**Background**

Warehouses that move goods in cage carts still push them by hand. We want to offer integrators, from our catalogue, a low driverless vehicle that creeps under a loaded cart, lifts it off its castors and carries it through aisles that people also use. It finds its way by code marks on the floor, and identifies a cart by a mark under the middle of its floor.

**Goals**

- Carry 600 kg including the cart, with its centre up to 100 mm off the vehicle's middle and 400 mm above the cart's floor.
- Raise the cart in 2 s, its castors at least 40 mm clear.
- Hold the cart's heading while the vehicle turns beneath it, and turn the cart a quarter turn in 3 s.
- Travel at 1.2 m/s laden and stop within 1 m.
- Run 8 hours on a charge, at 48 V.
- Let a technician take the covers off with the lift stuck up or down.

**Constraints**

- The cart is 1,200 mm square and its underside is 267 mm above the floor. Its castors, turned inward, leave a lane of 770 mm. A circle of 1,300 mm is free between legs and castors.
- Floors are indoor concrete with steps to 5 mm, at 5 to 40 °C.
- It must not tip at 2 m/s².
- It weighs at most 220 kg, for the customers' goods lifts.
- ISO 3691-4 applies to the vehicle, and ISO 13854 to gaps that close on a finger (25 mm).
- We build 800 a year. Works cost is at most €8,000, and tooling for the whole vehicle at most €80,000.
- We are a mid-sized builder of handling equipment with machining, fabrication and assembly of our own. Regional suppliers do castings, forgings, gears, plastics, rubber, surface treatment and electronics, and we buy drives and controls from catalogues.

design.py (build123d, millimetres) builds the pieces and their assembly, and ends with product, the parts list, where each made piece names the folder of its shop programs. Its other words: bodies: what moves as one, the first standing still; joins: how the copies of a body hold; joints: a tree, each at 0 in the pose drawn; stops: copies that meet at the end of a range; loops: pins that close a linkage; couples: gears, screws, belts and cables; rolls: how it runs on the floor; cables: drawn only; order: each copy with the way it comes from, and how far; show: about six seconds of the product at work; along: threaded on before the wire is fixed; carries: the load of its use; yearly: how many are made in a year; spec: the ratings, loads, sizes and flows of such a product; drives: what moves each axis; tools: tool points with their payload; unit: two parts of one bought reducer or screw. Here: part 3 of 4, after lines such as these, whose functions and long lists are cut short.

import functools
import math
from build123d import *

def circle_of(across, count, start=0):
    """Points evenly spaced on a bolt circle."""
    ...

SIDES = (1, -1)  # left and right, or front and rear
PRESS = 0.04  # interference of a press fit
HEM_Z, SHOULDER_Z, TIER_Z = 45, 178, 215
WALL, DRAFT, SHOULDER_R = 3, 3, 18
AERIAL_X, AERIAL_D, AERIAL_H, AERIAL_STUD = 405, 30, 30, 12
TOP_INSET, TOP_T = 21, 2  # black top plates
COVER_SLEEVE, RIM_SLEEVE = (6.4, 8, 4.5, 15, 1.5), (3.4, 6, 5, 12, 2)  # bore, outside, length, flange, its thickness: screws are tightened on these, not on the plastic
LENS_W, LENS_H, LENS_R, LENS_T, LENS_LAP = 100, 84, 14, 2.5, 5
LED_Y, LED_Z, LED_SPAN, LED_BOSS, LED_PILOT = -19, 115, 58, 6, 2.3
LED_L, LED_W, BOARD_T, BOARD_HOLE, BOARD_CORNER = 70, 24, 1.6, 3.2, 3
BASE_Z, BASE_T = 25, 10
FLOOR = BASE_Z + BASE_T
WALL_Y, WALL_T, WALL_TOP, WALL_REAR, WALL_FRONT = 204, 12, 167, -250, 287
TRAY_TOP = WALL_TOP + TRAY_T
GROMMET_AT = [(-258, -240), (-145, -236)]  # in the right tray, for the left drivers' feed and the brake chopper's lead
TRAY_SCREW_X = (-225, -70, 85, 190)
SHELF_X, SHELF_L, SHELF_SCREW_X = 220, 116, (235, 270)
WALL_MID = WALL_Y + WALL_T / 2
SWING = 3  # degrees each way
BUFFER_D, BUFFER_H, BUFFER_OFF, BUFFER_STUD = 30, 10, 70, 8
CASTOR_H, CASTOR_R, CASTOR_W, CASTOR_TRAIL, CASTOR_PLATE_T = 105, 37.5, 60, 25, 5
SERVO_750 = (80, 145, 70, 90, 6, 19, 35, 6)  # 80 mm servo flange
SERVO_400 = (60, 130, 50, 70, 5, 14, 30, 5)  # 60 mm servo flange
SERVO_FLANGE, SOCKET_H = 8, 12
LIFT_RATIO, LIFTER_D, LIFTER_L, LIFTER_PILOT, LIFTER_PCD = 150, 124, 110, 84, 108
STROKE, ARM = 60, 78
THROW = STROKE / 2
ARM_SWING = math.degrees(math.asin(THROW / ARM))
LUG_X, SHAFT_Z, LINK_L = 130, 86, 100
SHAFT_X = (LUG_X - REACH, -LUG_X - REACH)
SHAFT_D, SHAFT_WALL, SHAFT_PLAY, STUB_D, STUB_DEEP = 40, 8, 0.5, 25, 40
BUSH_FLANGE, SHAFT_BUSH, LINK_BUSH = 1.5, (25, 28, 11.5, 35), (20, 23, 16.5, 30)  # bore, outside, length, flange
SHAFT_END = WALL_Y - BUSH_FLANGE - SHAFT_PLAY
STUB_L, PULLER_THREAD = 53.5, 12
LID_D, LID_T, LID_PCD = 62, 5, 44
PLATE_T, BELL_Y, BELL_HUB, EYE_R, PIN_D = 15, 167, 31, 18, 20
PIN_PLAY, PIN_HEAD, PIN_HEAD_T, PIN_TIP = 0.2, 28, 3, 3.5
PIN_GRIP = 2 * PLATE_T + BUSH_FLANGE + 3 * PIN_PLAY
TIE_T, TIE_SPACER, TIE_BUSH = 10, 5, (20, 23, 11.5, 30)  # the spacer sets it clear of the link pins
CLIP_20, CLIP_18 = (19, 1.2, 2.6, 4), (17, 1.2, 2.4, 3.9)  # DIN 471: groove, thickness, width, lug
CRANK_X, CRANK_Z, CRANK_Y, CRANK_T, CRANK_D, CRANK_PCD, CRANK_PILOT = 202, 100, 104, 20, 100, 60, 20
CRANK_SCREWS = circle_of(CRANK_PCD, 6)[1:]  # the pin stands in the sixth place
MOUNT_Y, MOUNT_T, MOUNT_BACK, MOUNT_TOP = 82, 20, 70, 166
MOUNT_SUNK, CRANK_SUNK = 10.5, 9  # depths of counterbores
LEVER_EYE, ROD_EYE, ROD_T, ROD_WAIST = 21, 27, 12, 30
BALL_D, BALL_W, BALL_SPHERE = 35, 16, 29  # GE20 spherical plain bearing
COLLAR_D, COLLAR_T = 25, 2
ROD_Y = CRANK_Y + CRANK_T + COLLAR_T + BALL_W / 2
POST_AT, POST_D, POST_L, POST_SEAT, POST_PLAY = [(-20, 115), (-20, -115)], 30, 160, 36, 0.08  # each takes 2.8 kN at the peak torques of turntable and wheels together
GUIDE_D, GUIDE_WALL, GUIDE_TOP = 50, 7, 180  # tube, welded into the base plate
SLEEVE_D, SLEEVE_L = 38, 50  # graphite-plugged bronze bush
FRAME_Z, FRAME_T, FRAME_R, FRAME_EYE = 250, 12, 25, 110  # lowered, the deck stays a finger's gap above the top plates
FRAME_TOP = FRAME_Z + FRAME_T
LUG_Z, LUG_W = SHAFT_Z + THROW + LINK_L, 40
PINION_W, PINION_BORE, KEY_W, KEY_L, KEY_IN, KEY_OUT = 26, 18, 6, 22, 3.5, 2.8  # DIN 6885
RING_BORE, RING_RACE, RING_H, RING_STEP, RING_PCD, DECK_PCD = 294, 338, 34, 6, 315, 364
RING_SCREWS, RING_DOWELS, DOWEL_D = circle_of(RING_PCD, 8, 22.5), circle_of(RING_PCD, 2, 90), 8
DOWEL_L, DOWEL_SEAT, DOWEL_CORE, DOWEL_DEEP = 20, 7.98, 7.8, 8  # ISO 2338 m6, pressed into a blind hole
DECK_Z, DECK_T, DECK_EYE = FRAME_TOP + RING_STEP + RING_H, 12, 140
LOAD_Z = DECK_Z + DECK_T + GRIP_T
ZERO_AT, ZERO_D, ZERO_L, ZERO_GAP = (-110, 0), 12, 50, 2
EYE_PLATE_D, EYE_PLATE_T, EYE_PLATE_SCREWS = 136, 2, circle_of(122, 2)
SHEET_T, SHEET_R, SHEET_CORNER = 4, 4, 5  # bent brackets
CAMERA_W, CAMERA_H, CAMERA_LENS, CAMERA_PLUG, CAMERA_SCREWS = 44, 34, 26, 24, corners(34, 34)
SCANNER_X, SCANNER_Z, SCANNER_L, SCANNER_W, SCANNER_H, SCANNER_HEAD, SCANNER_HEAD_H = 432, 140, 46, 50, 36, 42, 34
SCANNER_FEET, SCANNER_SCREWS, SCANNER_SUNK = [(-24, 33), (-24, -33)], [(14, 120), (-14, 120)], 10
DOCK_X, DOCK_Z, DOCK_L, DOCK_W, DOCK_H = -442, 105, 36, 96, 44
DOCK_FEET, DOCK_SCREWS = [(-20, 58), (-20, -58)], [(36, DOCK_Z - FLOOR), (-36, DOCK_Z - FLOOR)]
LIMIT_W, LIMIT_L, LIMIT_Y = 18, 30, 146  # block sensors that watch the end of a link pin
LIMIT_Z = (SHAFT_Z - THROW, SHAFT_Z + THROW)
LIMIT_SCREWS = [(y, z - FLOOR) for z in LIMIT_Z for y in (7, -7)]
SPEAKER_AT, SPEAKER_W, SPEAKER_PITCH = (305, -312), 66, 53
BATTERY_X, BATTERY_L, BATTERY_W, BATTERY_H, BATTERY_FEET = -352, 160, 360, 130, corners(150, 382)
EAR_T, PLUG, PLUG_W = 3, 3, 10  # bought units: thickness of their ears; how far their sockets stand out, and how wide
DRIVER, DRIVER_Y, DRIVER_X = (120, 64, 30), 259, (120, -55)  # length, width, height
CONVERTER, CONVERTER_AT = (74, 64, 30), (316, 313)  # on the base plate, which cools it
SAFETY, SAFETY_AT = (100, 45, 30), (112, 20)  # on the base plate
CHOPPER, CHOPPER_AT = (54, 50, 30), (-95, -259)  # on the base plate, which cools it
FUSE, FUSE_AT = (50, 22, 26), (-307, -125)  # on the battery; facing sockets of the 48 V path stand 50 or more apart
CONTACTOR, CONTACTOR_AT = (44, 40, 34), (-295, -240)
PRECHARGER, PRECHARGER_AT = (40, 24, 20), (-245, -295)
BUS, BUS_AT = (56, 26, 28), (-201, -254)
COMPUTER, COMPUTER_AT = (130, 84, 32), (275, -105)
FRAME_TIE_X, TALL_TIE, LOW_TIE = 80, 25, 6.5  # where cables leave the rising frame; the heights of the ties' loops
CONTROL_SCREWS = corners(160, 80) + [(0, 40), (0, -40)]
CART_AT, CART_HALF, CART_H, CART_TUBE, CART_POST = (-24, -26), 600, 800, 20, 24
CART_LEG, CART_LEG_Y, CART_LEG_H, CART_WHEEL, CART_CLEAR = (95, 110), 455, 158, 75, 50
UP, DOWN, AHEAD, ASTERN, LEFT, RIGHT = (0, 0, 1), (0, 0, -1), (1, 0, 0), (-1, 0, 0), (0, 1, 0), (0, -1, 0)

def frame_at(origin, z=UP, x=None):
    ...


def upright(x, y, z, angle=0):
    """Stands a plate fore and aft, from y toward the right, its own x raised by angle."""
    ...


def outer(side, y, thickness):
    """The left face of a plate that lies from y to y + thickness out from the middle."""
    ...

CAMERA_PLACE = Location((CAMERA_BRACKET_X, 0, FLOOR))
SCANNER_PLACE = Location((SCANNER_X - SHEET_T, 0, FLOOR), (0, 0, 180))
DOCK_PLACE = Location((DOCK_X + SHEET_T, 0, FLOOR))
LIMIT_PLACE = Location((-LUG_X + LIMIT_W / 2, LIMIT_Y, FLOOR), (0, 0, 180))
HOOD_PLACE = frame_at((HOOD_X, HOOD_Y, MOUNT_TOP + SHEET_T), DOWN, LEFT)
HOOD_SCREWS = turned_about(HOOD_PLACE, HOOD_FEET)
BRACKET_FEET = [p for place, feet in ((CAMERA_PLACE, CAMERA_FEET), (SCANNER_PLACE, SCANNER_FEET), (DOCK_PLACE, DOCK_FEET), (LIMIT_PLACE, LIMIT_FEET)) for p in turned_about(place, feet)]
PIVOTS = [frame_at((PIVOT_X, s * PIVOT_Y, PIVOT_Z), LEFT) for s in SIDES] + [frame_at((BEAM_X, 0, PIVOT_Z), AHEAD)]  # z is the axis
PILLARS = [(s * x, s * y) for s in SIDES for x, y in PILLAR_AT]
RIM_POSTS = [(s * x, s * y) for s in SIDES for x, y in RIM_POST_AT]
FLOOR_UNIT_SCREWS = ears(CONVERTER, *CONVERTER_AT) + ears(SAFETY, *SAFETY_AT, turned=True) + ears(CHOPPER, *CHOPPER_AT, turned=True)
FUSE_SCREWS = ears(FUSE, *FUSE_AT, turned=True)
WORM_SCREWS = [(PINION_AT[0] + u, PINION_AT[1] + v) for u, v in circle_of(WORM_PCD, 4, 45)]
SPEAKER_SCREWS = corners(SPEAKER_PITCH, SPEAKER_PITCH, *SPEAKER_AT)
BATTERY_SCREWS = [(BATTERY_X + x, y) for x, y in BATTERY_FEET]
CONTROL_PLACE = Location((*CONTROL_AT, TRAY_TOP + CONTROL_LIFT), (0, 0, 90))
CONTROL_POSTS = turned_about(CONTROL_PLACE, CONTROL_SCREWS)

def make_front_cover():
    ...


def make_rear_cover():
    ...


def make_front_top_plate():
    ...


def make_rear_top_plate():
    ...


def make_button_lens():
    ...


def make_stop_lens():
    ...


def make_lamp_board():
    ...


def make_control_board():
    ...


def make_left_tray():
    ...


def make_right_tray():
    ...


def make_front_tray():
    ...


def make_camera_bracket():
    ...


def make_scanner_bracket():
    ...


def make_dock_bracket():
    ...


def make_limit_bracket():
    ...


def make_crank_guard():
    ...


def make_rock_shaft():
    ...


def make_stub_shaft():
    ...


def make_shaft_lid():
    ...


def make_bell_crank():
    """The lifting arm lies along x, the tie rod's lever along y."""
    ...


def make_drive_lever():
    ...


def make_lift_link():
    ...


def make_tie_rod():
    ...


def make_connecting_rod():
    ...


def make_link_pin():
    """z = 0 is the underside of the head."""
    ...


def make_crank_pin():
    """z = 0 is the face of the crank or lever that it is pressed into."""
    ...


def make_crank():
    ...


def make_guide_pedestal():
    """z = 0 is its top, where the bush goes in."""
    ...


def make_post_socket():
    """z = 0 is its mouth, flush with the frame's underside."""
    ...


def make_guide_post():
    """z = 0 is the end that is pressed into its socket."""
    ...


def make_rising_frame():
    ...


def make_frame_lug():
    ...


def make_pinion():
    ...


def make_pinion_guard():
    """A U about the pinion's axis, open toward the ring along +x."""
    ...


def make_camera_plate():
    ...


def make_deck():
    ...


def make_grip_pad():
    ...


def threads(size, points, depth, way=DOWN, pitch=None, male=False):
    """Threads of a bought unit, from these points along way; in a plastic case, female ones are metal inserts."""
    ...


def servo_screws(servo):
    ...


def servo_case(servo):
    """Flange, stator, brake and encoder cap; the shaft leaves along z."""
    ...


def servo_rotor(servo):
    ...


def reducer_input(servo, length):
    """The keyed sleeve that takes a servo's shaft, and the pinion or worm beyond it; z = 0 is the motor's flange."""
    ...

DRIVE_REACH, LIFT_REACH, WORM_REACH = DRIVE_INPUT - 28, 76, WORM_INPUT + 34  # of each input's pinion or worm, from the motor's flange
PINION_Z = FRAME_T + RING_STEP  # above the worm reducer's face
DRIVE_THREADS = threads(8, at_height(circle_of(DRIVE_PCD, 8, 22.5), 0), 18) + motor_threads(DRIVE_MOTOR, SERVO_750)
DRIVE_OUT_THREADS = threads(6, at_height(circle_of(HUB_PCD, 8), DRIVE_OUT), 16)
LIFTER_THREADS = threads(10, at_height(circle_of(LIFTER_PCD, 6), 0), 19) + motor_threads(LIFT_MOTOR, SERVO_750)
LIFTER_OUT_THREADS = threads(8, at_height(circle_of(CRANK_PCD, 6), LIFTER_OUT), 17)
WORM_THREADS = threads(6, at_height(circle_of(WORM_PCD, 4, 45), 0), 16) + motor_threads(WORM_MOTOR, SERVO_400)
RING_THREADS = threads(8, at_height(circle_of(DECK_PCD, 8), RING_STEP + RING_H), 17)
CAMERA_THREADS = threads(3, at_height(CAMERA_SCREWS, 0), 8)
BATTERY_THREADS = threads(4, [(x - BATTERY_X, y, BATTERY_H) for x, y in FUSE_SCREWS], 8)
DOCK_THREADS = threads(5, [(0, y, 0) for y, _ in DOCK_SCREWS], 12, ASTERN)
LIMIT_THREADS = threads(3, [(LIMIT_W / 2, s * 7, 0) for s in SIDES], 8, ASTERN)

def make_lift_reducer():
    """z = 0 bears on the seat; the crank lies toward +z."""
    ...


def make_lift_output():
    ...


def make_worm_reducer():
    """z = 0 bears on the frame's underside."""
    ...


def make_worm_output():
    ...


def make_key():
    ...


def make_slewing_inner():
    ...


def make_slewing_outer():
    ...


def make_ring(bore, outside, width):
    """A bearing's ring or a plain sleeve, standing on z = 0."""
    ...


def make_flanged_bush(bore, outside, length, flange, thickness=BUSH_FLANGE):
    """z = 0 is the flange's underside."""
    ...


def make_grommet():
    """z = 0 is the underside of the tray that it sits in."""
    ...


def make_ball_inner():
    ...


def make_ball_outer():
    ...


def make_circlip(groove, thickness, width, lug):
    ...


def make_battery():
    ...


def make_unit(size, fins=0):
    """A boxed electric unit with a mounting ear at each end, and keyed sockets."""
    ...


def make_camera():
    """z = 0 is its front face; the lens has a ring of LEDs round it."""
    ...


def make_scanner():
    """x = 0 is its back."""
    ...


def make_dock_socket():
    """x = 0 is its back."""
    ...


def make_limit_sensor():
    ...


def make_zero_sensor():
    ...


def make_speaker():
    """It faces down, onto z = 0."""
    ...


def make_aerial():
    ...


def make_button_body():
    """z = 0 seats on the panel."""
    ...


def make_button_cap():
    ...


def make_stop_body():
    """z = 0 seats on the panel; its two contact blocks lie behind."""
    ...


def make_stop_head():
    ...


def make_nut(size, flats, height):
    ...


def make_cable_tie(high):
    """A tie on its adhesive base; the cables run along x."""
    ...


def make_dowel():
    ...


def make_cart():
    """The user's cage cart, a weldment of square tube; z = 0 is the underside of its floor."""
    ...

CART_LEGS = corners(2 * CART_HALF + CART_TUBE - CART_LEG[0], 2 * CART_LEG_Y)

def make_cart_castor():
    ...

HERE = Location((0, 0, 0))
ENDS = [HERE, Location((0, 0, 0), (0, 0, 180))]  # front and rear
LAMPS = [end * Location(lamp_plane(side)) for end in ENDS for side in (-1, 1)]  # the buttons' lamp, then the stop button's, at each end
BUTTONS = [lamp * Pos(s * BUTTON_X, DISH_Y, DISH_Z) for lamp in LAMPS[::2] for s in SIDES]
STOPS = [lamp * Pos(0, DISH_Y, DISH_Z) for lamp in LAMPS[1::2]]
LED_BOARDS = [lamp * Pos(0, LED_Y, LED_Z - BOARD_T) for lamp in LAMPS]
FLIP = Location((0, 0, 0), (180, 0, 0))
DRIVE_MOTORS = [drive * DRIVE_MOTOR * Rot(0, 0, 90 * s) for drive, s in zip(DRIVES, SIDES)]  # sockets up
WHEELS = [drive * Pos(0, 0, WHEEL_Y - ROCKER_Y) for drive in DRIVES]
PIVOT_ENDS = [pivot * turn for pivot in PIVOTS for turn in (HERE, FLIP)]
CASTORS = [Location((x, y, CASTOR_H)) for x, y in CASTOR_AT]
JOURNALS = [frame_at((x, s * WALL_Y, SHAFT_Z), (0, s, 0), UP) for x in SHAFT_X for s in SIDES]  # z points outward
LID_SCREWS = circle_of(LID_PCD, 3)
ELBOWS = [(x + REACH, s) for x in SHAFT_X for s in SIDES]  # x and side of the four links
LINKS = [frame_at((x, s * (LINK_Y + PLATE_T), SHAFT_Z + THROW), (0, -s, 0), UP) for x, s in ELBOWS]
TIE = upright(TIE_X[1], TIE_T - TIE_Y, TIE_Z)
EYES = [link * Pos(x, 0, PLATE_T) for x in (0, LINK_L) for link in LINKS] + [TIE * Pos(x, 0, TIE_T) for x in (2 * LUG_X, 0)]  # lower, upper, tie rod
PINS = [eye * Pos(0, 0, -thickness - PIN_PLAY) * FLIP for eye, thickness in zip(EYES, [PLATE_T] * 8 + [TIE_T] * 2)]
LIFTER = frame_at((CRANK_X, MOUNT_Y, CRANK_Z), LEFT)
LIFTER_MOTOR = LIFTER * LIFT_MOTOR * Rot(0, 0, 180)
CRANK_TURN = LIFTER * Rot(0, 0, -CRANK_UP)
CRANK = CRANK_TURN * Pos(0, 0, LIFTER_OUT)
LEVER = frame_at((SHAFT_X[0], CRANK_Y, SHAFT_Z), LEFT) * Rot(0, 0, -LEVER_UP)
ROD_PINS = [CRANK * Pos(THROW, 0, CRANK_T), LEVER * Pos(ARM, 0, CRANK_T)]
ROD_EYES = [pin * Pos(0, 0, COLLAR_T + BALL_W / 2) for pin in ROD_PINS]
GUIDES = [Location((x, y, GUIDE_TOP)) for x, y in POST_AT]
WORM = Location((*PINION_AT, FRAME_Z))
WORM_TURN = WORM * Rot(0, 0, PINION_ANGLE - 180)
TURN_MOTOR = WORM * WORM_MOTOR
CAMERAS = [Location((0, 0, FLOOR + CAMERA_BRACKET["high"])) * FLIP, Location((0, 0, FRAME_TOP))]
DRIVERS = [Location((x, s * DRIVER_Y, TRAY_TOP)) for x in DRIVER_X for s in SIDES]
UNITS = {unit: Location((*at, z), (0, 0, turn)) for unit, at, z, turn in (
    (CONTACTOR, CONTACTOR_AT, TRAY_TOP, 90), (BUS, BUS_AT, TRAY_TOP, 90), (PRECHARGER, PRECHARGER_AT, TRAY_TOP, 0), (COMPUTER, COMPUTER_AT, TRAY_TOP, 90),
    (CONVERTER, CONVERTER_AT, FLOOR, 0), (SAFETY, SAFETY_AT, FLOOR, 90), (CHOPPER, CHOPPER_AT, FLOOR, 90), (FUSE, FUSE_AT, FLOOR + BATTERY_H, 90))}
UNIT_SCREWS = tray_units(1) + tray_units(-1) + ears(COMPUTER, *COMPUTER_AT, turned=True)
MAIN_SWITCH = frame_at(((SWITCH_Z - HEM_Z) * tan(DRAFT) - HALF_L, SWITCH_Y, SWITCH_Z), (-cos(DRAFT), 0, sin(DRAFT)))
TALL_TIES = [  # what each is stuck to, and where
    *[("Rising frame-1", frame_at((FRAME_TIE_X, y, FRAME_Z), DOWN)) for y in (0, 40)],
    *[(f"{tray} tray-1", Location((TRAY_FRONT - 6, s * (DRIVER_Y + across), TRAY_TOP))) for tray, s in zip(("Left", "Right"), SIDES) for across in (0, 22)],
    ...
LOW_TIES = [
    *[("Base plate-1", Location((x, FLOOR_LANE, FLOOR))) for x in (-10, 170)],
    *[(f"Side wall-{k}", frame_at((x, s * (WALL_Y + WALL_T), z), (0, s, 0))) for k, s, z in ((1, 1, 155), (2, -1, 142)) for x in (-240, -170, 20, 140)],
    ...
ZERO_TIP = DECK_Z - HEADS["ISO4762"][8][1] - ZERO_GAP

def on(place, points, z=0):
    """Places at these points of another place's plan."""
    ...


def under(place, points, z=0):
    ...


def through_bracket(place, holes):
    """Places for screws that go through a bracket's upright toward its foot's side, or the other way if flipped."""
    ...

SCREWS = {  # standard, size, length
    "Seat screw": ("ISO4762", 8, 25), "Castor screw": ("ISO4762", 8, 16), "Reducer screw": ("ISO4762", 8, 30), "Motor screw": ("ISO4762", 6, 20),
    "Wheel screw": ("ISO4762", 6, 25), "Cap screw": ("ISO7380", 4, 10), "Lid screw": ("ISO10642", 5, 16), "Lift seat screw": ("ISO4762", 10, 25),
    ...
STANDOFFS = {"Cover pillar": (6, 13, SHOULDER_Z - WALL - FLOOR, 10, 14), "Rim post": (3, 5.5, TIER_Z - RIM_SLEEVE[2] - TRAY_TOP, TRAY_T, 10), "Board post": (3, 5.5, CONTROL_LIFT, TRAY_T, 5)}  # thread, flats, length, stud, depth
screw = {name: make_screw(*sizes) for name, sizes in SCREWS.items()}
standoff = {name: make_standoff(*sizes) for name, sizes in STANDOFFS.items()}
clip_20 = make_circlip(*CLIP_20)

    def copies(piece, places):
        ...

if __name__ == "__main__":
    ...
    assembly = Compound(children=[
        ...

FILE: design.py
        *copies(make_rock_shaft(), [frame_at((x, 0, SHAFT_Z), LEFT) for x in SHAFT_X]),  # Rock shaft
        *copies(make_bell_crank(), [upright(x, outer(s, BELL_Y, PLATE_T), SHAFT_Z, ARM_SWING) for x in SHAFT_X for s in SIDES]),  # Bell crank
        LEVER * make_drive_lever(),  # Drive lever-1
        *copies(make_flanged_bush(*SHAFT_BUSH), [journal * FLIP for journal in JOURNALS]),  # Shaft bush
        *copies(make_stub_shaft(), [journal * Pos(0, 0, SHAFT_END - WALL_Y - STUB_DEEP + STUB_L) for journal in JOURNALS]),  # Stub shaft
        *copies(make_shaft_lid(), [journal * Pos(0, 0, WALL_T) * Rot(0, 0, -90) for journal in JOURNALS]),  # Shaft lid
        *copies(screw["Lid screw"], [p for journal in JOURNALS for p in on(journal, LID_SCREWS, WALL_T + LID_T)]),  # Lid screw
        *copies(make_lift_link(), LINKS),  # Lift link
        TIE * make_tie_rod(),  # Tie rod-1
        *copies(make_flanged_bush(*LINK_BUSH), EYES[:8]),  # Link bush
        *copies(make_flanged_bush(*TIE_BUSH), EYES[8:]),  # Tie bush
        *copies(make_ring(PIN_D + 0.1, PIN_HEAD, TIE_SPACER), [eye * Pos(0, 0, BUSH_FLANGE + PIN_PLAY) for eye in EYES[8:]]),  # Tie spacer
        *copies(make_link_pin(), PINS),  # Link pin
        *copies(clip_20, [pin * Pos(0, 0, -PIN_GRIP - CLIP_20[1]) for pin in PINS]),  # Link circlip
        LIFTER * make_lift_reducer(),  # Lift reducer-1
        CRANK_TURN * make_lift_output(),  # Lift output-1
        LIFTER_MOTOR * reducer_input(SERVO_750, LIFT_REACH),  # Lift input-1
        *copies(screw["Lift seat screw"], on(LIFTER, circle_of(LIFTER_PCD, 6), MOUNT_T - MOUNT_SUNK)),  # Lift seat screw
        CRANK * make_crank(),  # Crank-1
        *copies(screw["Crank screw"], on(CRANK, CRANK_SCREWS, CRANK_T - CRANK_SUNK)),  # Crank screw
        *copies(make_crank_pin(), ROD_PINS),  # Crank pin
        CRANK * Pos(THROW, 0, ROD_Y - CRANK_Y - ROD_T / 2) * make_connecting_rod(),  # Connecting rod-1
        *copies(make_ball_inner(), ROD_EYES),  # Rod ball
        *copies(make_ball_outer(), ROD_EYES),  # Rod race
        *copies(clip_20, [pin * Pos(0, 0, COLLAR_T + BALL_W) for pin in ROD_PINS]),  # Rod circlip
        *copies(make_guide_pedestal(), GUIDES),  # Guide pedestal
        *copies(make_ring(POST_D, SLEEVE_D + PRESS, SLEEVE_L), [guide * Pos(0, 0, -SLEEVE_L) for guide in GUIDES]),  # Guide bush
        *copies(make_guide_post(), on(HERE, POST_AT, FRAME_Z + POST_SEAT)),  # Guide post
        *copies(make_post_socket(), on(HERE, POST_AT, FRAME_Z)),  # Post socket
        Location((0, 0, FRAME_Z)) * make_rising_frame(),  # Rising frame-1
        *copies(make_frame_lug(), [upright(x, outer(s, BELL_Y, PLATE_T), LUG_Z) for x, s in ELBOWS]),  # Frame lug
        WORM_TURN * Pos(0, 0, FRAME_T) * make_pinion_guard(),  # Pinion guard-1
        WORM * make_worm_reducer(),  # Worm reducer-1
        WORM_TURN * make_worm_output(),  # Worm output-1
        TURN_MOTOR * reducer_input(SERVO_400, WORM_REACH),  # Worm input-1
        TURN_MOTOR * servo_case(SERVO_400),  # Turn motor-1
        TURN_MOTOR * servo_rotor(SERVO_400),  # Turn rotor-1
        *copies(screw["Turn motor screw"], under(TURN_MOTOR, servo_screws(SERVO_400), -SERVO_FLANGE)),  # Turn motor screw
        *copies(screw["Worm screw"], on(HERE, WORM_SCREWS, FRAME_TOP)),  # Worm screw
        WORM_TURN * frame_at((PINION_BORE / 2 - KEY_IN, 0, PINION_Z + PINION_W / 2), AHEAD, UP) * make_key(),  # Pinion key-1
        WORM_TURN * Pos(0, 0, PINION_Z) * make_pinion(),  # Pinion-1
        WORM_TURN * Pos(0, 0, PINION_Z + PINION_W) * make_circlip(*CLIP_18),  # Pinion circlip-1
        *copies(make_dowel(), on(HERE, RING_DOWELS, FRAME_TOP - DOWEL_DEEP)),  # Ring dowel
        Location((0, 0, FRAME_TOP)) * make_slewing_inner(),  # Slewing inner ring-1
        Location((0, 0, FRAME_TOP)) * make_slewing_outer(),  # Slewing outer ring-1
        *copies(screw["Ring screw"], on(HERE, RING_SCREWS, FRAME_TOP + RING_H - 9)),  # Ring screw
        Location((*ZERO_AT, ZERO_TIP)) * make_zero_sensor(),  # Zero sensor-1
        Location((*ZERO_AT, FRAME_TOP)) * make_nut(12, 18, 6),  # Thin nut-1
        Location((0, 0, FRAME_TOP)) * make_camera_plate(),  # Camera plate-1
        *copies(screw["Camera plate screw"], on(HERE, EYE_PLATE_SCREWS, FRAME_TOP + EYE_PLATE_T)),  # Camera plate screw
        Location((0, 0, DECK_Z)) * make_deck(),  # Deck-1
        *copies(make_grip_pad(), [end * Pos(0, 0, DECK_Z + DECK_T) for end in ENDS]),  # Grip pad
        *copies(screw["Deck screw"], on(HERE, circle_of(DECK_PCD, 8), DECK_Z + DECK_T)),  # Deck screw
        Location((*ZERO_AT, DECK_Z)) * FLIP * screw["Zero flag"],  # Zero flag-1
        CAMERA_PLACE * make_camera_bracket(),  # Camera bracket-1
        *copies(make_camera(), CAMERAS),  # Camera
        *copies(screw["Camera screw"], on(CAMERAS[0], CAMERA_SCREWS, SHEET_T) + on(CAMERAS[1], CAMERA_SCREWS, EYE_PLATE_T)),  # Camera screw
        SCANNER_PLACE * make_scanner_bracket(),  # Scanner bracket-1
        Location((SCANNER_X, 0, SCANNER_Z)) * make_scanner(),  # Scanner-1
        *copies(screw["Scanner screw"], [p * Pos(0, 0, SCANNER_SUNK - SCANNER_L - SHEET_T) * FLIP for p in through_bracket(SCANNER_PLACE, SCANNER_SCREWS)]),  # Scanner screw
        DOCK_PLACE * make_dock_bracket(),  # Dock bracket-1
        Location((DOCK_X, 0, DOCK_Z)) * make_dock_socket(),  # Dock socket-1
        *copies(screw["Dock screw"], through_bracket(DOCK_PLACE, DOCK_SCREWS)),  # Dock screw
        LIMIT_PLACE * make_limit_bracket(),  # Limit bracket-1
        *copies(make_limit_sensor(), [Location((-LUG_X, LIMIT_Y, z)) for z in LIMIT_Z]),  # Limit sensor
        *copies(screw["Limit screw"], [p * Pos(0, 0, -SHEET_T) * FLIP for p in through_bracket(LIMIT_PLACE, LIMIT_SCREWS)]),  # Limit screw
        HOOD_PLACE * make_crank_guard(),  # Crank guard-1
        *copies(screw["Bracket screw"], on(HERE, BRACKET_FEET, FLOOR + SHEET_T) + on(HERE, HOOD_SCREWS, MOUNT_TOP + SHEET_T)),  # Bracket screw
        Location((*SPEAKER_AT, FLOOR)) * make_speaker(),  # Loudspeaker-1
        *copies(screw["Speaker screw"], on(HERE, SPEAKER_SCREWS, FLOOR + EAR_T)),  # Speaker screw
        Location((BATTERY_X, 0, FLOOR)) * make_battery(),  # Battery-1
        *copies(screw["Battery screw"], on(HERE, BATTERY_SCREWS, FLOOR + EAR_T)),  # Battery screw
        Location((0, 0, WALL_TOP)) * make_left_tray(),  # Left tray-1
        Location((0, 0, WALL_TOP)) * make_right_tray(),  # Right tray-1
        *copies(make_grommet(), on(HERE, GROMMET_AT, WALL_TOP)),  # Grommet
        Location((0, 0, WALL_TOP)) * make_front_tray(),  # Front tray-1
        *copies(screw["Tray screw"], on(HERE, [(x, s * WALL_MID) for x in TRAY_SCREW_X + SHELF_SCREW_X for s in SIDES], TRAY_TOP)),  # Tray screw
        *copies(make_unit(DRIVER, 7), DRIVERS),  # Servo driver
        UNITS[CONVERTER] * make_unit(CONVERTER, 7),  # Converter-1
        UNITS[CONTACTOR] * make_unit(CONTACTOR),  # Contactor-1
        UNITS[FUSE] * make_unit(FUSE),  # Main fuse-1
        UNITS[BUS] * make_unit(BUS),  # Terminal block-1
        UNITS[PRECHARGER] * make_unit(PRECHARGER),  # Precharger-1
        UNITS[CHOPPER] * make_unit(CHOPPER),  # Brake chopper-1
        UNITS[SAFETY] * make_unit(SAFETY),  # Safety controller-1
        UNITS[COMPUTER] * make_unit(COMPUTER, 9),  # Computer-1
        *copies(screw["Unit screw"], on(HERE, UNIT_SCREWS, TRAY_TOP + EAR_T) + on(HERE, FLOOR_UNIT_SCREWS, FLOOR + EAR_T) + on(HERE, FUSE_SCREWS, FLOOR + BATTERY_H + EAR_T)),  # Unit screw
        *copies(standoff["Board post"], on(HERE, CONTROL_POSTS, TRAY_TOP)),  # Board post
        CONTROL_PLACE * make_control_board(),  # Control board-1
        *copies(screw["Board screw"], on(CONTROL_PLACE, CONTROL_SCREWS, BOARD_T)),  # Board screw
        *copies(standoff["Cover pillar"], on(HERE, PILLARS, FLOOR)),  # Cover pillar
        *copies(standoff["Rim post"], on(HERE, RIM_POSTS, TRAY_TOP)),  # Rim post
        ENDS[0] * make_front_cover(),  # Front cover-1
        ENDS[1] * make_rear_cover(),  # Rear cover-1
        Location((0, 0, TIER_Z)) * make_front_top_plate(),  # Front top plate-1
        Location((0, 0, TIER_Z)) * make_rear_top_plate(),  # Rear top plate-1

        *copies(make_flanged_bush(*RIM_SLEEVE), under(HERE, RIM_POSTS, TIER_Z - WALL)),  # Rim sleeve
        *copies(make_flanged_bush(*COVER_SLEEVE), on(HERE, PILLARS, SHOULDER_Z)),  # Cover sleeve
        *copies(screw["Cover screw"], on(HERE, PILLARS, SHOULDER_Z + COVER_SLEEVE[4])),  # Cover screw
        *copies(screw["Rim screw"], on(HERE, RIM_POSTS, TIER_Z + TOP_T)),  # Rim screw
        Location((AERIAL_X, 0, SHOULDER_Z)) * make_aerial(),  # Aerial-1
        *copies(make_button_lens(), LAMPS[::2]),  # Button lens
        *copies(make_stop_lens(), LAMPS[1::2]),  # Stop lens
        *copies(make_lamp_board(), LED_BOARDS),  # Lamp board
        *copies(screw["Lamp screw"], [p for board in LED_BOARDS for p in under(board, [(s * LED_SPAN / 2, 0) for s in SIDES])]),  # Lamp screw
        *copies(make_button_body(), BUTTONS),  # Button body
        *copies(make_button_cap(), BUTTONS),  # Button cap
        *copies(make_nut(22, 25, 3), [button * Pos(0, 0, -LENS_T - 3) for button in BUTTONS]),  # Button nut
        MAIN_SWITCH * make_button_body(),  # Switch body-1
        MAIN_SWITCH * make_button_cap(),  # Switch cap-1
        MAIN_SWITCH * Pos(0, 0, -WALL - 3) * make_nut(22, 25, 3),  # Switch nut-1
        *copies(make_cable_tie(TALL_TIE), [place for _, place in TALL_TIES]),  # Tall cable tie
        *copies(make_cable_tie(LOW_TIE), [place for _, place in LOW_TIES]),  # Low cable tie
        *copies(make_stop_body(), STOPS),  # Stop body
        *copies(make_stop_head(), STOPS),  # Stop head
        *copies(make_nut(16, 19, 4), [stop * Pos(0, 0, -LENS_T - 4) for stop in STOPS]),  # Stop nut
        Location((*CART_AT, LOAD_Z)) * make_cart(),  # Cart-1
        *copies(make_cart_castor(), on(Location(CART_AT), CART_LEGS, LOAD_Z - CART_LEG_H)),  # Cart castor
    ])


# ======== The product


def n(piece, *numbers):
    """Names of copies; a pair in a tuple is a run of numbers."""
    return [f"{piece}-{k}" for item in numbers for k in (range(item[0], item[1] + 1) if isinstance(item, tuple) else [item])]


def nth(piece, k, each):
    """The k-th set of so many copies, counted from 1."""
    return n(piece, (each * k - each + 1, each * k))


def made(name, material, finish, **more):
    return {name: {"folder": name.lower().replace(" ", "_"), "material": material, "finish": finish, **more}}


def bought(name, what, material, finish, grams, **more):
    return {name: {"bought": what, "material": material, "finish": finish, "grams": grams, **more}}


def spot(place, *point):
    return [round(v, 3) for v in (place * Pos(*(point or (0, 0, 0)))).position]


def axis_of(place, way=1):
    return [round(way * v, 6) for v in Plane(place).z_dir]


def hinge(name, on_body, place, limits=None, moves=None, axis=None, **more):
    joint = {"name": name, "type": "hinge", "on": on_body, "moves": moves or name, "at": spot(place), "axis": list(axis or axis_of(place)), **more}
    return {**joint, "range": limits} if limits else joint


def put(names, way=UP, travel=60):
    return {"put": names if isinstance(names, list) else [names], "from": list(way), "travel": travel}


def put_along(names, *path):
    return {"put": names if isinstance(names, list) else [names], "path": [list(move) for move in path]}


def group(name, first, *steps):
    return {"group": name, "steps": [{"put": first if isinstance(first, list) else [first]}, *steps]}


S355, S235, ALLOY, ALUMINIUM, SHEET_ALUMINIUM = "structural steel S355", "mild steel S235", "alloy steel 42CrMo4", "aluminium 6061-T6", "aluminium 5052-H32"
ORANGE, GREY, BLACK, ZINC = "#f8682c plastic", "dark grey paint", "black paint", "zinc steel"
SERVO = "servo motor 48 V 750 W, 2.4 N m, 3000 rpm, 80 mm flange, with 24 V brake and 17-bit encoder"
SMALL_SERVO = "servo motor 48 V 400 W, 1.27 N m, 3000 rpm, 60 mm flange, with 24 V brake and 17-bit encoder"
HYPOID = "right-angle hypoid reducer 20:1, 60 N m, 120 peak, sealed output flange, 6 kN radial"
PLANETARY = "planetary reducer 150:1, 320 N m, 640 peak, sealed output flange, 9 kN radial"
WORM_GEAR = "worm reducer size 40, 40:1, 45 N m, 70 peak, sealed, keyed output shaft 18"
SLEWING = "four-point ball slewing bearing 294 x 402 x 40, sealed, outer gear module 3 x 132"
CASTOR = "AGV twin-wheel swivel castor 75 x 60, polyurethane, 105 high, 300 kg"
BALL_JOINT = "spherical plain bearing GE20 C, 20 x 35 x 16"
BUTTON = "push button switch 22 mm, momentary, flush, 5 A, white bezel"
SWITCH = "on-off push button switch 22 mm, latching, flush, 2 poles, 60 V DC 5 A"
STOP = "emergency stop button 16 mm, low 30 mm mushroom, turn to release, 2 NC, 3 A, one-piece plug-in body"
CART = "cage cart 1200 x 1200 on four swivel castors"

PIECES = {
    **made("Front cover", "ABS", ORANGE), **made("Rear cover", "ABS", ORANGE), **made("Front top plate", SHEET_ALUMINIUM, BLACK), **made("Rear top plate", SHEET_ALUMINIUM, BLACK),
    **made("Button lens", "PC", "white plastic"), **made("Stop lens", "PC", "white plastic"),
    **made("Lamp board", "FR4", "white"), **made("Control board", "FR4", "green"),
    **made("Base plate", S355, BLACK), **made("Side wall", S355, BLACK), **made("Cross wall", S355, BLACK), **made("Lift seat", S355, ZINC), **made("Bumper rail", S235, BLACK),
    **made("Left tray", SHEET_ALUMINIUM, "aluminium"), **made("Right tray", SHEET_ALUMINIUM, "aluminium"), **made("Front tray", SHEET_ALUMINIUM, "aluminium"),
    **made("Camera bracket", S235, ZINC), **made("Scanner bracket", S235, ZINC), **made("Dock bracket", S235, ZINC), **made("Limit bracket", S235, ZINC), **made("Crank guard", S235, ZINC),
    **made("Rocker", S355, GREY), **made("Cross beam", S355, GREY), **made("Castor pad", S355, GREY), **made("Pivot hub", S355, GREY),
    **made("Pivot pin", ALLOY, "ground steel"), **made("Bearing seat", S355, ZINC),
    **made("Wheel hub", ALUMINIUM, BLACK), **made("Wheel tread", "TPU", "black rubber"), **made("Wheel cap", "ABS", "black plastic"),
    **made("Rock shaft", S355, ZINC), **made("Bell crank", S355, ZINC), **made("Drive lever", S355, ZINC), **made("Stub shaft", ALLOY, "ground steel"), **made("Shaft lid", S235, ZINC),
    **made("Lift link", S355, ZINC), **made("Tie rod", S355, ZINC), **made("Connecting rod", S355, ZINC), **made("Link pin", ALLOY, "ground steel"),
    **made("Crank", ALLOY, "blackened steel"), **made("Crank pin", ALLOY, "ground steel"),
    **made("Guide pedestal", S355, BLACK), **made("Guide post", ALLOY, "ground steel"), **made("Post socket", S355, GREY),
    **made("Rising frame", S355, GREY), **made("Frame lug", S355, GREY), **made("Pinion guard", S235, GREY), **made("Pinion", "case-hardening steel 16MnCr5", "blackened steel"),
    **made("Camera plate", S235, BLACK), **made("Deck", ALUMINIUM, BLACK), **made("Grip pad", "rubber NBR", "black rubber"),
    **bought("Servo motor", SERVO, "aluminium", "black paint", 2500), **bought("Servo rotor", SERVO, "steel", "bright steel", 800),
    **bought("Turn motor", SMALL_SERVO, "aluminium", "black paint", 1400), **bought("Turn rotor", SMALL_SERVO, "steel", "bright steel", 400),
    **bought("Drive reducer", HYPOID, "aluminium", "#9aa3ab paint", 2300, threads=DRIVE_THREADS), **bought("Drive output", HYPOID, "steel", "bright steel", 1500, threads=DRIVE_OUT_THREADS),
    **bought("Drive input", HYPOID, "steel", "bright steel", 200),
    **bought("Lift reducer", PLANETARY, "steel", "#9aa3ab paint", 4300, threads=LIFTER_THREADS), **bought("Lift output", PLANETARY, "steel", "bright steel", 2700, threads=LIFTER_OUT_THREADS),
    **bought("Lift input", PLANETARY, "steel", "bright steel", 200),
    **bought("Worm reducer", WORM_GEAR, "aluminium", "#9aa3ab paint", 1500, threads=WORM_THREADS), **bought("Worm output", WORM_GEAR, "steel", "bright steel", 700),
    **bought("Worm input", WORM_GEAR, "steel", "bright steel", 200),
    **bought("Slewing inner ring", SLEWING, "bearing steel", "bright steel", 5800), **bought("Slewing outer ring", SLEWING, "bearing steel", "bright steel", 8300, threads=RING_THREADS),
    **bought("Castor plate", CASTOR, "steel", ZINC, 500), **bought("Castor fork", CASTOR, "steel", ZINC, 450), **bought("Castor wheels", CASTOR, "polyurethane on aluminium", "dark grey plastic", 450),
    "Bearing inner ring": {"bought": "BEARING 6205"}, "Bearing outer ring": {"bought": "BEARING 6205"},
    **bought("Rod ball", BALL_JOINT, "bearing steel", "ground steel", 30), **bought("Rod race", BALL_JOINT, "bearing steel", "ground steel", 35),
    **bought("Guide bush", "graphite-plugged bronze bush 30 x 38 x 50, 50 MPa", "bronze", "bronze", 160),
    **bought("Shaft bush", "flanged composite bush 25 x 28 x 11.5, flange 35", "mild steel strip with sintered bronze and PTFE lining", "tin-plated steel", 15),
    **bought("Link bush", "flanged composite bush 20 x 23 x 16.5, flange 30", "mild steel strip with sintered bronze and PTFE lining", "tin-plated steel", 16),
    **bought("Tie bush", "flanged composite bush 20 x 23 x 11.5, flange 30", "mild steel strip with sintered bronze and PTFE lining", "tin-plated steel", 12),
    **bought("Cover sleeve", "flanged compression sleeve 6.4 x 8 x 4.5, flange 15", "steel", "blackened steel", 2),
    **bought("Rim sleeve", "flanged compression sleeve 3.4 x 6 x 5, flange 12", "steel", ZINC, 2),
    **bought("Tall cable tie", "cable tie on a self-adhesive base 10 x 14, loop 12 x 25", "pa6", "black plastic", 0.8),
    **bought("Low cable tie", "cable tie on a self-adhesive base 10 x 14, loop 12 x 6.5", "pa6", "black plastic", 0.5),
    **bought("Grommet", "open grommet, bore 22, for a hole of 28 in a plate of 5", "rubber EPDM", "black rubber", 3),
    **bought("Tie spacer", "spacer ring 20 x 28 x 5, hardened and ground", "steel", "ground steel", 12),
    **bought("Link circlip", "shaft circlip DIN 471 20 x 1.2, groove 19 x 1.3", "spring steel", "blackened spring steel", 1.3, flexible=True),
    **bought("Rod circlip", "shaft circlip DIN 471 20 x 1.2, groove 19 x 1.3", "spring steel", "blackened spring steel", 1.3, flexible=True),
    **bought("Pinion circlip", "shaft circlip DIN 471 18 x 1.2, groove 17 x 1.3", "spring steel", "blackened spring steel", 1.1, flexible=True),
    **bought("Pinion key", "parallel key DIN6885 A 6 x 6 x 22, steel C45", "steel C45", "bright steel", 5.9),
    "Ring dowel": {"bought": f"ISO2338 {DOWEL_D}x{DOWEL_L}"}, "Thin nut": {"bought": "ISO4035 M12x1"},
    **bought("Buffer", "rubber buffer 30 x 10 with steel stud M8 x 10", "rubber", "black rubber", 22, threads=threads(BUFFER_STUD, [(0, 0, 0)], BASE_T, male=True)),
    **bought("Bumper", "safety edge 15 x 22, EPDM, two NC contact strips 24 V 0.5 A, with lead", "rubber EPDM", "black rubber", 330),
    **bought("Battery", "LiFePO4 battery 48 V 30 Ah, 100 A peak, with protection board (BMS), thermistors, CAN, a fused 5 A outlet, a fused charging inlet behind a pilot-operated relay, and a handle",
             "steel", "#2c5aa0 paint", 16000, threads=BATTERY_THREADS),
    **bought("Servo driver", "servo driver 48 V, 20 A, 60 A peak, CAN, with safe torque off, 24 V brake output and brake release input", "aluminium", "black anodised aluminium", 350),
    **bought("Converter", "DC-DC converter 48 V to 24 V, 5 A, fused", "aluminium", "aluminium", 280),
    **bought("Contactor", "DC contactor 48 V 100 A, 24 V coil, with mirror contact", "pa6", "black plastic", 190),
    **bought("Precharger", "precharge module 48 V with relay and 22 ohm resistor, for a 24 V contactor", "aluminium", "aluminium", 50),
    **bought("Brake chopper", "brake chopper for a 48 V bus, 60 V threshold, with 2 ohm resistor for 1 kJ", "aluminium", "aluminium", 220),
    **bought("Safety controller", "safety controller 24 V 3 W, two channels, monitored reset, contactor feedback, force-guided relay outputs 3 A", "pa6", "yellow plastic", 200),
    **bought("Main fuse", "fuse holder with MIDI fuse 58 V 50 A", "pa6", "dark grey plastic", 50),
    **bought("Terminal block", "power distribution block, 2 poles, 100 A", "pa6", "grey plastic", 90),
    **bought("Computer", "navigation computer 24 V 15 W, cooled by its finned case, with gyroscope, CAN, USB, audio output and wireless LAN", "aluminium", "black anodised aluminium", 500),
    **bought("Camera", "code-reading camera with LED ring, USB, 5 V 2 W", "aluminium", "black anodised aluminium", 130, threads=CAMERA_THREADS),
    **bought("Scanner", "laser scanner 270 degrees, 10 m, 24 V 4 W, with two protective-field outputs", "PC", "black plastic", 130),
    **bought("Dock socket", "charging dock socket, 2 poles and a pilot contact, 60 V 30 A", "pa6", "black plastic", 180, threads=DOCK_THREADS),
    **bought("Limit sensor", "inductive block sensor 18 x 18 x 30, 5 mm, 24 V PNP", "PBT", "orange plastic", 30, threads=LIMIT_THREADS),
    **bought("Zero sensor", "inductive sensor M12 x 50, 4 mm, 24 V PNP", "brass", "nickel", 25, threads=threads(12, [(0, 0, 0)], ZERO_L, pitch=1, male=True)),
    **bought("Loudspeaker", "closed-back voice loudspeaker 66 square, 8 ohm, 5 W", "steel", ZINC, 140),
    **bought("Aerial", "wireless LAN puck aerial 30 x 30, stud M12", "ABS", "black plastic", 30, threads=threads(12, [(0, 0, 0)], 12, pitch=1, male=True)),
    **bought("Button body", BUTTON, "PC", "white plastic", 20, threads=threads(22, [(0, 0, 0)], 16, pitch=1, male=True)), **bought("Button cap", BUTTON, "PC", "dark grey plastic", 2),
    **bought("Button nut", BUTTON, "nickel brass", "nickel", 5, threads=threads(22, [(0, 0, 3)], 3, pitch=1)),
    **bought("Switch body", SWITCH, "PC", "black plastic", 20, threads=threads(22, [(0, 0, 0)], 16, pitch=1, male=True)), **bought("Switch cap", SWITCH, "PC", "dark grey plastic", 2),
    **bought("Switch nut", SWITCH, "nickel brass", "nickel", 5, threads=threads(22, [(0, 0, 3)], 3, pitch=1)),
    **bought("Stop body", STOP, "pa6", "yellow plastic", 10, threads=threads(16, [(0, 0, 0)], 9.5, pitch=1, male=True)), **bought("Stop head", STOP, "pa6", "red plastic", 6),
    **bought("Stop nut", STOP, "pa6", "grey plastic", 1.5, threads=threads(16, [(0, 0, 4)], 4, pitch=1)),
    **bought("Cart", CART, "steel", "#1c4c9c paint", 52000, prop=True), **bought("Cart castor", CART, "steel", "#4a4e52 paint", 1200, prop=True),
    **{name: {"bought": f"{standard} {'M' * (standard != 'TAPPING')}{size}x{length}"} for name, (standard, size, length) in SCREWS.items()},
    **{name: {"bought": f"hexagon pillar M{size} x {length}, stud {stud}, {flats} across flats, brass", "material": "brass", "finish": "brass", "grams": round(flats**2 * length * 0.0072, 1),
              "threads": threads(size, [(0, 0, 0)], stud, male=True) + threads(size, [(0, 0, length)], depth)} for name, (size, flats, length, stud, depth) in STANDOFFS.items()},
}

HANDS = list(zip((1, 2), ("left", "right"), SIDES))
CORNERS = list(zip((1, 2, 3, 4), ("rear left", "rear right", "front left", "front right"), ("left rocker", "right rocker", "beam", "beam")))
STATIONS = list(zip((1, 2, 3, 4), ("front left", "front right", "rear left", "rear right"), ("front shaft", "front shaft", "rear shaft", "rear shaft")))

BODIES = {
    "chassis": ["Base plate-1"],
    **{f"{hand} rocker": [*(f"{piece}-{k}" for piece in ("Rocker", "Castor pad", "Pivot hub", "Pivot pin", "Castor plate", "Drive reducer", "Servo motor")),
                          *nth("Bearing inner ring", k, 2), *nth("Castor screw", k, 4), *nth("Motor screw", k, 4), *nth("Reducer screw", k, 8)] for k, hand, _ in HANDS},
    **{f"{hand} wheel": [*(f"{piece}-{k}" for piece in ("Wheel hub", "Wheel tread", "Wheel cap", "Drive output")), *nth("Wheel screw", k, 8), *nth("Cap screw", k, 3)] for k, hand, _ in HANDS},
    **{f"{hand} rotor": [f"Servo rotor-{k}", f"Drive input-{k}"] for k, hand, _ in HANDS},
    "beam": ["Cross beam-1", "Pivot hub-3", "Pivot pin-3", *n("Castor pad", 3, 4), *n("Castor plate", 3, 4), *n("Bearing inner ring", 5, 6), *n("Castor screw", (9, 16))],
    **{f"{corner} swivel": [f"Castor fork-{k}"] for k, corner, _ in CORNERS},
    **{f"{corner} castor": [f"Castor wheels-{k}"] for k, corner, _ in CORNERS},
    "crank": ["Crank-1", "Lift output-1", "Crank pin-1", "Rod ball-1", "Rod circlip-1", *n("Crank screw", (1, 5))],
    "lift rotor": ["Servo rotor-3", "Lift input-1"],
    "rod": ["Connecting rod-1", *n("Rod race", 1, 2)],
    "front shaft": ["Rock shaft-1", "Drive lever-1", "Crank pin-2", "Rod ball-2", "Rod circlip-2", "Tie spacer-1", *n("Bell crank", 1, 2), *n("Stub shaft", 1, 2), *n("Link pin", 1, 2, 9), *n("Link circlip", 1, 2, 9)],
    "rear shaft": ["Rock shaft-2", "Tie spacer-2", *n("Bell crank", 3, 4), *n("Stub shaft", 3, 4), *n("Link pin", 3, 4, 10), *n("Link circlip", 3, 4, 10)],
    "tie rod": ["Tie rod-1", *n("Tie bush", 1, 2)],
    **{f"{station} link": [f"Lift link-{k}", *n("Link bush", k, k + 4)] for k, station, _ in STATIONS},
    "frame": ["Rising frame-1", "Pinion guard-1", "Worm reducer-1", "Turn motor-1", "Slewing inner ring-1", "Zero sensor-1", "Thin nut-1", "Camera plate-1", "Camera-2", *n("Frame lug", (1, 4)), *n("Link pin", (5, 8)),
              *n("Link circlip", (5, 8)), *n("Guide post", 1, 2), *n("Post socket", 1, 2), *n("Turn motor screw", (1, 4)), *n("Worm screw", (1, 4)), *n("Ring dowel", 1, 2), *n("Ring screw", (1, 8)),
              *n("Camera plate screw", 1, 2), *n("Camera screw", (5, 8)), *n("Tall cable tie", 1, 2)],
    "pinion": ["Pinion-1", "Worm output-1", "Pinion key-1", "Pinion circlip-1"],
    "turn rotor": ["Turn rotor-1", "Worm input-1"],
    "deck": ["Deck-1", "Slewing outer ring-1", "Zero flag-1", *n("Grip pad", 1, 2), *n("Deck screw", (1, 8))],
    "cart": ["Cart-1", *n("Cart castor", (1, 4))],
}

JOINS = [  # all welds are MAG fillets; the wrapped bushes are sold oversize and are drawn as they sit
    *[["Base plate-1", name, "weld"] for name in [*n("Guide pedestal", 1, 2), *n("Side wall", 1, 2), *n("Cross wall", 1, 2), *n("Bumper rail", 1, 2)]],
    *[[wall, cross, "weld"] for wall in n("Side wall", 1, 2) for cross in n("Cross wall", 1, 2)],
    *[[f"Rocker-{k}", f"{piece}-{k}", "weld"] for k in (1, 2) for piece in ("Pivot hub", "Castor pad")],
    *[["Cross beam-1", name, "weld"] for name in ["Pivot hub-3", *n("Castor pad", 3, 4)]],
    *[[f"Rock shaft-{k}", bell, "weld"] for k in (1, 2) for bell in nth("Bell crank", k, 2)], ["Rock shaft-1", "Drive lever-1", "weld"],
    *[["Rising frame-1", name, "weld"] for name in ["Pinion guard-1", *n("Frame lug", (1, 4)), *n("Post socket", 1, 2)]],
    *[[f"Pivot pin-{k}", name, "press"] for k in (1, 2, 3) for name in [f"Pivot hub-{k}", *nth("Bearing inner ring", k, 2)]],
    *[[f"{inner}-{k}", f"{seat}-{k}", "press"] for inner, seat in (("Guide bush", "Guide pedestal"), ("Guide post", "Post socket")) for k in (1, 2)],
    *[[f"Shaft bush-{k}", f"Side wall-{2 - k % 2}", "press"] for k in range(1, 5)],
    *[[bush, f"Lift link-{k}", "press"] for k in range(1, 5) for bush in n("Link bush", k, k + 4)], *[[bush, "Tie rod-1", "press"] for bush in n("Tie bush", 1, 2)],
    ["Crank pin-1", "Crank-1", "press"], ["Crank pin-2", "Drive lever-1", "press"], *[[race, "Connecting rod-1", "press"] for race in n("Rod race", 1, 2)],
    *[[dowel, "Rising frame-1", "press"] for dowel in n("Ring dowel", 1, 2)],
    *[[f"Wheel tread-{k}", f"Wheel hub-{k}", "overmould"] for k in (1, 2)],
    *[[f"Bumper-{k}", f"Bumper rail-{k}", "glue"] for k in (1, 2)], *[[pad, "Deck-1", "glue"] for pad in n("Grip pad", 1, 2)],
    *[[f"{kind} lens-{k}", f"{end} cover-1", "glue"] for k, end in ((1, "Front"), (2, "Rear")) for kind in ("Button", "Stop")],
    *[[sleeve, f"{end} cover-1", "glue"] for k, end in ((1, "Front"), (2, "Rear")) for sleeve in nth("Cover sleeve", k, 2) + nth("Rim sleeve", k, 4)],
    *[[f"{kind} cable tie-{k}", bearer, "glue"] for kind, ties in (("Tall", TALL_TIES), ("Low", LOW_TIES)) for k, (bearer, _) in enumerate(ties, 1)],
]

JOINTS = [
    *[hinge(f"{hand} rocker", "chassis", PIVOTS[k - 1], [-SWING, SWING], holds_by="load") for k, hand, _ in HANDS],  # an uneven floor moves them
    hinge("beam", "chassis", PIVOTS[2], [-SWING, SWING], holds_by="load"),
    *[hinge(f"{hand} wheel", f"{hand} rocker", WHEELS[k - 1], axis=LEFT) for k, hand, _ in HANDS],
    *[hinge(f"{hand} rotor", f"{hand} rocker", DRIVE_MOTORS[k - 1]) for k, hand, _ in HANDS],
    *[hinge(f"{corner} swivel", arm, CASTORS[k - 1]) for k, corner, arm in CORNERS],
    *[hinge(f"{corner} castor", f"{corner} swivel", CASTORS[k - 1] * Pos(-CASTOR_TRAIL, 0, CASTOR_R - CASTOR_H), axis=LEFT) for k, corner, _ in CORNERS],
    hinge("crank", "chassis", CRANK, [0, 180]),
    hinge("lift rotor", "chassis", LIFTER_MOTOR),
    hinge("rod", "crank", ROD_EYES[0]),
    *[hinge(name, "chassis", Pos(x, 0, SHAFT_Z), axis=LEFT) for name, x in zip(("front shaft", "rear shaft"), SHAFT_X)],
    hinge("tie rod", "front shaft", EYES[8], axis=LEFT),
    *[hinge(f"{station} link", shaft, EYES[k - 1], axis=LEFT) for k, station, shaft in STATIONS],
    {"name": "lift", "type": "slide", "on": "chassis", "moves": "frame", "at": [*POST_AT[0], GUIDE_TOP], "axis": list(UP), "range": [-STROKE, 0]},
    hinge("turntable", "frame", Pos(0, 0, DECK_Z), moves="deck"),
    hinge("pinion", "frame", WORM),
    hinge("turn rotor", "frame", TURN_MOTOR),
    {"name": "cart", "type": "slide", "on": "deck", "moves": "cart", "at": [*CART_AT, LOAD_Z], "axis": list(UP), "range": [0, STROKE], "loose": True},  # nothing guides it: it lies on the pads, and stays on the floor as the deck sinks
]

LOOPS = [
    {"between": ["rod", "front shaft"], "at": spot(ROD_EYES[1]), "axis": list(LEFT)},
    {"between": ["tie rod", "rear shaft"], "at": spot(EYES[9]), "axis": list(LEFT)},
    *[{"between": [f"{station} link", "frame"], "at": spot(EYES[k + 3]), "axis": list(LEFT)} for k, station, _ in STATIONS],
]


def gearmotor(name, reducer, motor, place, screws):
    """A motor is bolted to its reducer, aside."""
    return group(name, reducer, put(motor, axis_of(place, -1)), put(screws, axis_of(place, -1), 160))


def pivot_steps(k):
    """The pin is pressed into the k-th hub and the bearings onto it, by their inner rings; the seats slip over them."""
    steps = [put(f"Pivot pin-{k}", axis_of(PIVOTS[k - 1]), 110)]
    for e in (2 * k - 1, 2 * k):
        way = axis_of(PIVOT_ENDS[e - 1])
        steps += [put([f"Bearing inner ring-{e}", f"Bearing outer ring-{e}"], way, 20), put(f"Bearing seat-{e}", way, 25)]
    return steps


def castor_steps(k):
    return [put([f"Castor {part}-{k}" for part in ("plate", "fork", "wheels")], DOWN, 120), put(nth("Castor screw", k, 4), DOWN, 120)]


def pin_steps(k):
    return [put(f"Link pin-{k}", axis_of(PINS[k - 1]), 40), put(f"Link circlip-{k}", axis_of(PINS[k - 1], -1), 6)]


def lamp_steps(k, kind):
    """A lens takes its buttons and its board, and is bonded into the k-th cover."""
    lamp = 2 * k - (kind == "Button")
    out, inward = axis_of(LAMPS[lamp - 1]), axis_of(LAMPS[lamp - 1], -1)
    switches = [(f"Button body-{b}", f"Button cap-{b}", f"Button nut-{b}") for b in (2 * k - 1, 2 * k)] if kind == "Button" else [(f"Stop body-{k}", f"Stop head-{k}", f"Stop nut-{k}")]
    fitted = [step for body, head, nut in switches for step in (put([body, head], out, 45), put(nut, inward, 40))]
    return [group(f"lamp {lamp}", f"{kind} lens-{k}", *fitted, put(f"Lamp board-{lamp}", inward, 30), put(nth("Lamp screw", lamp, 2), inward, 30)), put(f"@lamp {lamp}", out, 60)]


def sleeve_steps(k):
    return [put(nth("Cover sleeve", k, 2), UP, 10), put(nth("Rim sleeve", k, 4), DOWN, 10)]


def tie_step(way, *bearers):
    """The cable ties that are stuck to these copies."""
    return put([f"{kind} cable tie-{k}" for kind, ties in (("Tall", TALL_TIES), ("Low", LOW_TIES)) for k, (bearer, _) in enumerate(ties, 1) if bearer in bearers], way, 20)


ON_TRAYS, ON_FLOOR = len(UNIT_SCREWS), len(UNIT_SCREWS) + len(FLOOR_UNIT_SCREWS)  # the last of the unit screws on each

ORDER = [
    group("chassis", "Base plate-1", put(n("Guide pedestal", 1, 2), UP, 20), put(n("Cross wall", 1, 2), UP, 140), put(n("Side wall", 1, 2), UP, 140), put("Bumper rail-1", AHEAD, 400), put("Bumper rail-2", ASTERN, 400),
          *[put(f"Shaft bush-{k}", axis_of(JOURNALS[k - 1], -1), 15) for k in range(1, 5)],
          put(n("Guide bush", 1, 2), UP, 60), put("Lift seat-1", UP, 140), put(n("Lift stay screw", 1, 2), AHEAD, 30), put(n("Lift foot screw", (1, 3)), DOWN, 30)),
    {"put": ["@chassis"]},
    *[step for k, _, _ in STATIONS for step in [group(f"link {k}", f"Lift link-{k}", put(n("Link bush", k, k + 4), axis_of(LINKS[k - 1]), 20))]],
    group("front shaft", "Rock shaft-1", put("Drive lever-1", LEFT, 110), put("Bell crank-1", LEFT, 40), put("Bell crank-2", RIGHT, 40), put("Crank pin-2", LEFT, 22),
          put("@link 1", LEFT, 30), *pin_steps(1), put("@link 2", RIGHT, 30), *pin_steps(2)),
    put("@front shaft", UP, 160),
    group("rear shaft", "Rock shaft-2", put("Bell crank-3", LEFT, 40), put("Bell crank-4", RIGHT, 40), put("@link 3", LEFT, 30), *pin_steps(3), put("@link 4", RIGHT, 30), *pin_steps(4)),
    put("@rear shaft", UP, 160),
    *[step for k, journal in enumerate(JOURNALS, 1) for step in (put(f"Stub shaft-{k}", axis_of(journal), 60), put(f"Shaft lid-{k}", axis_of(journal), 20), put(nth("Lid screw", k, 3), axis_of(journal), 20))],
    group("tie rod", "Tie rod-1", put(n("Tie bush", 1, 2), RIGHT, 20)),
    put_along("@tie rod", (0, 5, 0), (0, 0, 120)), put(n("Tie spacer", 1, 2), UP, 50), *pin_steps(9), *pin_steps(10),
    gearmotor("lift drive", ["Lift reducer-1", "Lift output-1", "Lift input-1"], ["Servo motor-3", "Servo rotor-3"], LIFTER_MOTOR, nth("Motor screw", 3, 4)),
    put_along("@lift drive", (0, -29, 0), (0, 0, 220)), put_along(n("Lift seat screw", (1, 6)), (0, 40, 0), (0, 0, 200)),
    group("crank", "Crank-1", put("Crank pin-1", LEFT, 25)),
    put_along("@crank", (0, 8, 0), (0, 0, 200)), put(n("Crank screw", (1, 5)), LEFT, 30),
    group("rod", "Connecting rod-1", put(["Rod race-1", "Rod ball-1"], LEFT, 20), put(["Rod race-2", "Rod ball-2"], LEFT, 20)),
    put_along("@rod", (0, 21, 0), (0, 0, 200)), put(n("Rod circlip", 1, 2), LEFT, 6),
    tie_step(UP, "Base plate-1"), tie_step(LEFT, "Side wall-1"), tie_step(RIGHT, "Side wall-2"), put("Crank guard-1", UP, 150), put(n("Bracket screw", 9, 10), UP, 20),
    put(n("Buffer", (1, 6)), UP, 20),
    *[step for k, hand, s in HANDS for step in (
        gearmotor(f"{hand} drive", [f"Drive {part}-{k}" for part in ("reducer", "output", "input")], [f"Servo motor-{k}", f"Servo rotor-{k}"], DRIVE_MOTORS[k - 1], nth("Motor screw", k, 4)),
        group(f"{hand} rocker", f"Rocker-{k}", put(f"Pivot hub-{k}", (0, -s, 0), 40), put(f"Castor pad-{k}", DOWN, 80), *pivot_steps(k), *castor_steps(k),
              put(f"@{hand} drive", (0, -s, 0), 50), put(nth("Reducer screw", k, 8), (0, s, 0), 40)),
        put(f"@{hand} rocker", UP, 220), put(nth("Seat screw", k, 4), UP, 30),
        group(f"{hand} wheel", f"Wheel hub-{k}", {"put": [f"Wheel tread-{k}"], "in_place": "poured"}),
        put(f"@{hand} wheel", (0, s, 0), 60), put(nth("Wheel screw", k, 8), (0, s, 0), 40), put(f"Wheel cap-{k}", (0, s, 0), 30), put(nth("Cap screw", k, 3), (0, s, 0), 40))],
    group("beam", "Cross beam-1", put("Pivot hub-3", AHEAD, 60), put(n("Castor pad", 3, 4), DOWN, 80), *pivot_steps(3), *castor_steps(3), *castor_steps(4)),
    put("@beam", UP, 200), put(nth("Seat screw", 3, 4), UP, 30),
    group("floor camera", "Camera bracket-1", put("Camera-1", UP, 30), put(n("Camera screw", (1, 4)), DOWN, 20)),
    group("dock", "Dock bracket-1", put("Dock socket-1", ASTERN, 30), put(n("Dock screw", 1, 2), AHEAD, 20)),
    group("limits", "Limit bracket-1", put(n("Limit sensor", 1, 2), ASTERN, 30), put(n("Limit screw", (1, 4)), AHEAD, 20)),
    *[put(f"@{name}", UP, 200) for name in ("floor camera", "limits")], put("Scanner bracket-1", UP, 200), put(n("Bracket screw", (1, 4), 7, 8), UP, 20),
    put("Loudspeaker-1", UP, 150), put(n("Speaker screw", (1, 4)), UP, 20), put(["Converter-1", "Safety controller-1", "Brake chopper-1"], UP, 150), put(n("Unit screw", (ON_TRAYS + 1, ON_FLOOR)), UP, 40),
    gearmotor("turn drive", ["Worm reducer-1", "Worm output-1", "Worm input-1"], ["Turn motor-1", "Turn rotor-1"], TURN_MOTOR, n("Turn motor screw", (1, 4))),
    group("rack camera", "Camera plate-1", put("Camera-2", DOWN, 30), put(n("Camera screw", (5, 8)), UP, 20)),
    group("frame", "Rising frame-1", put(n("Frame lug", (1, 4)), DOWN, 30), put("Pinion guard-1", UP, 20), put(n("Post socket", 1, 2), UP, 20), put(n("Ring dowel", 1, 2), UP, 20), put(n("Guide post", 1, 2), DOWN, 45),
          put("@turn drive", DOWN, 60), put(n("Worm screw", (1, 4)), UP, 30), put("Pinion key-1", axis_of(WORM_TURN * frame_at((0, 0, 0), AHEAD)), 15), put("Pinion-1", UP, 40), put("Pinion circlip-1", UP, 6),
          put("Zero sensor-1", UP, 30), put("Thin nut-1", UP, 40), put("@rack camera", UP, 50), put(n("Camera plate screw", 1, 2), UP, 20), tie_step(DOWN, "Rising frame-1")),
    put("@frame", UP, 150), *[step for k in range(5, 9) for step in pin_steps(k)],
    put(["Slewing inner ring-1", "Slewing outer ring-1"], UP, 60), put(n("Ring screw", (1, 8)), UP, 50),
    group("front tray", "Front tray-1", tie_step(DOWN, "Front tray-1")),
    put(["Left tray-1", "Right tray-1"], UP, 160), put("@front tray", UP, 160), put(n("Tray screw", (1, 12)), UP, 20), put(n("Grommet", 1, 2), UP, 15),
    put([*n("Servo driver", (1, 4)), "Contactor-1", "Precharger-1", "Terminal block-1", "Computer-1"], UP, 140), put(n("Unit screw", (1, ON_TRAYS)), UP, 40),
    put(n("Board post", (1, 6)), UP, 20), put("Control board-1", UP, 140), put(n("Board screw", (1, 6)), UP, 20),
    put(n("Rim post", (1, 8)), UP, 20), tie_step(UP, "Left tray-1", "Right tray-1"),
    put("Bumper-1", AHEAD, 400), put("Bumper-2", ASTERN, 400),
    group("deck", "Deck-1", put(n("Grip pad", 1, 2), UP, 20), put("Zero flag-1", DOWN, 20)),
    put("@deck", UP, 40), put(n("Deck screw", (1, 8)), UP, 30),
    # What is changed in service goes in last, and comes out under the deck, raised or lowered
    group("battery", "Battery-1", put("Main fuse-1", UP, 40), put(n("Unit screw", ON_FLOOR + 1, ON_FLOOR + 2), UP, 40)),
    put_along("@battery", (0, 0, 22), (-260, 0, 0)), put_along(n("Battery screw", (1, 4)), (0, 0, 160), (-260, 0, 0)),
    put("@dock", UP, 200), put(n("Bracket screw", 5, 6), UP, 20), put(n("Cover pillar", (1, 4)), UP, 20),
    group("front cover", "Front cover-1", *sleeve_steps(1), *lamp_steps(1, "Button"), *lamp_steps(1, "Stop"), tie_step(DOWN, "Front cover-1")),
    group("rear cover", "Rear cover-1", *sleeve_steps(2), *lamp_steps(2, "Button"), *lamp_steps(2, "Stop"), tie_step(DOWN, "Rear cover-1"),
          put(["Switch body-1", "Switch cap-1"], axis_of(MAIN_SWITCH), 45), put("Switch nut-1", axis_of(MAIN_SWITCH, -1), 40)),
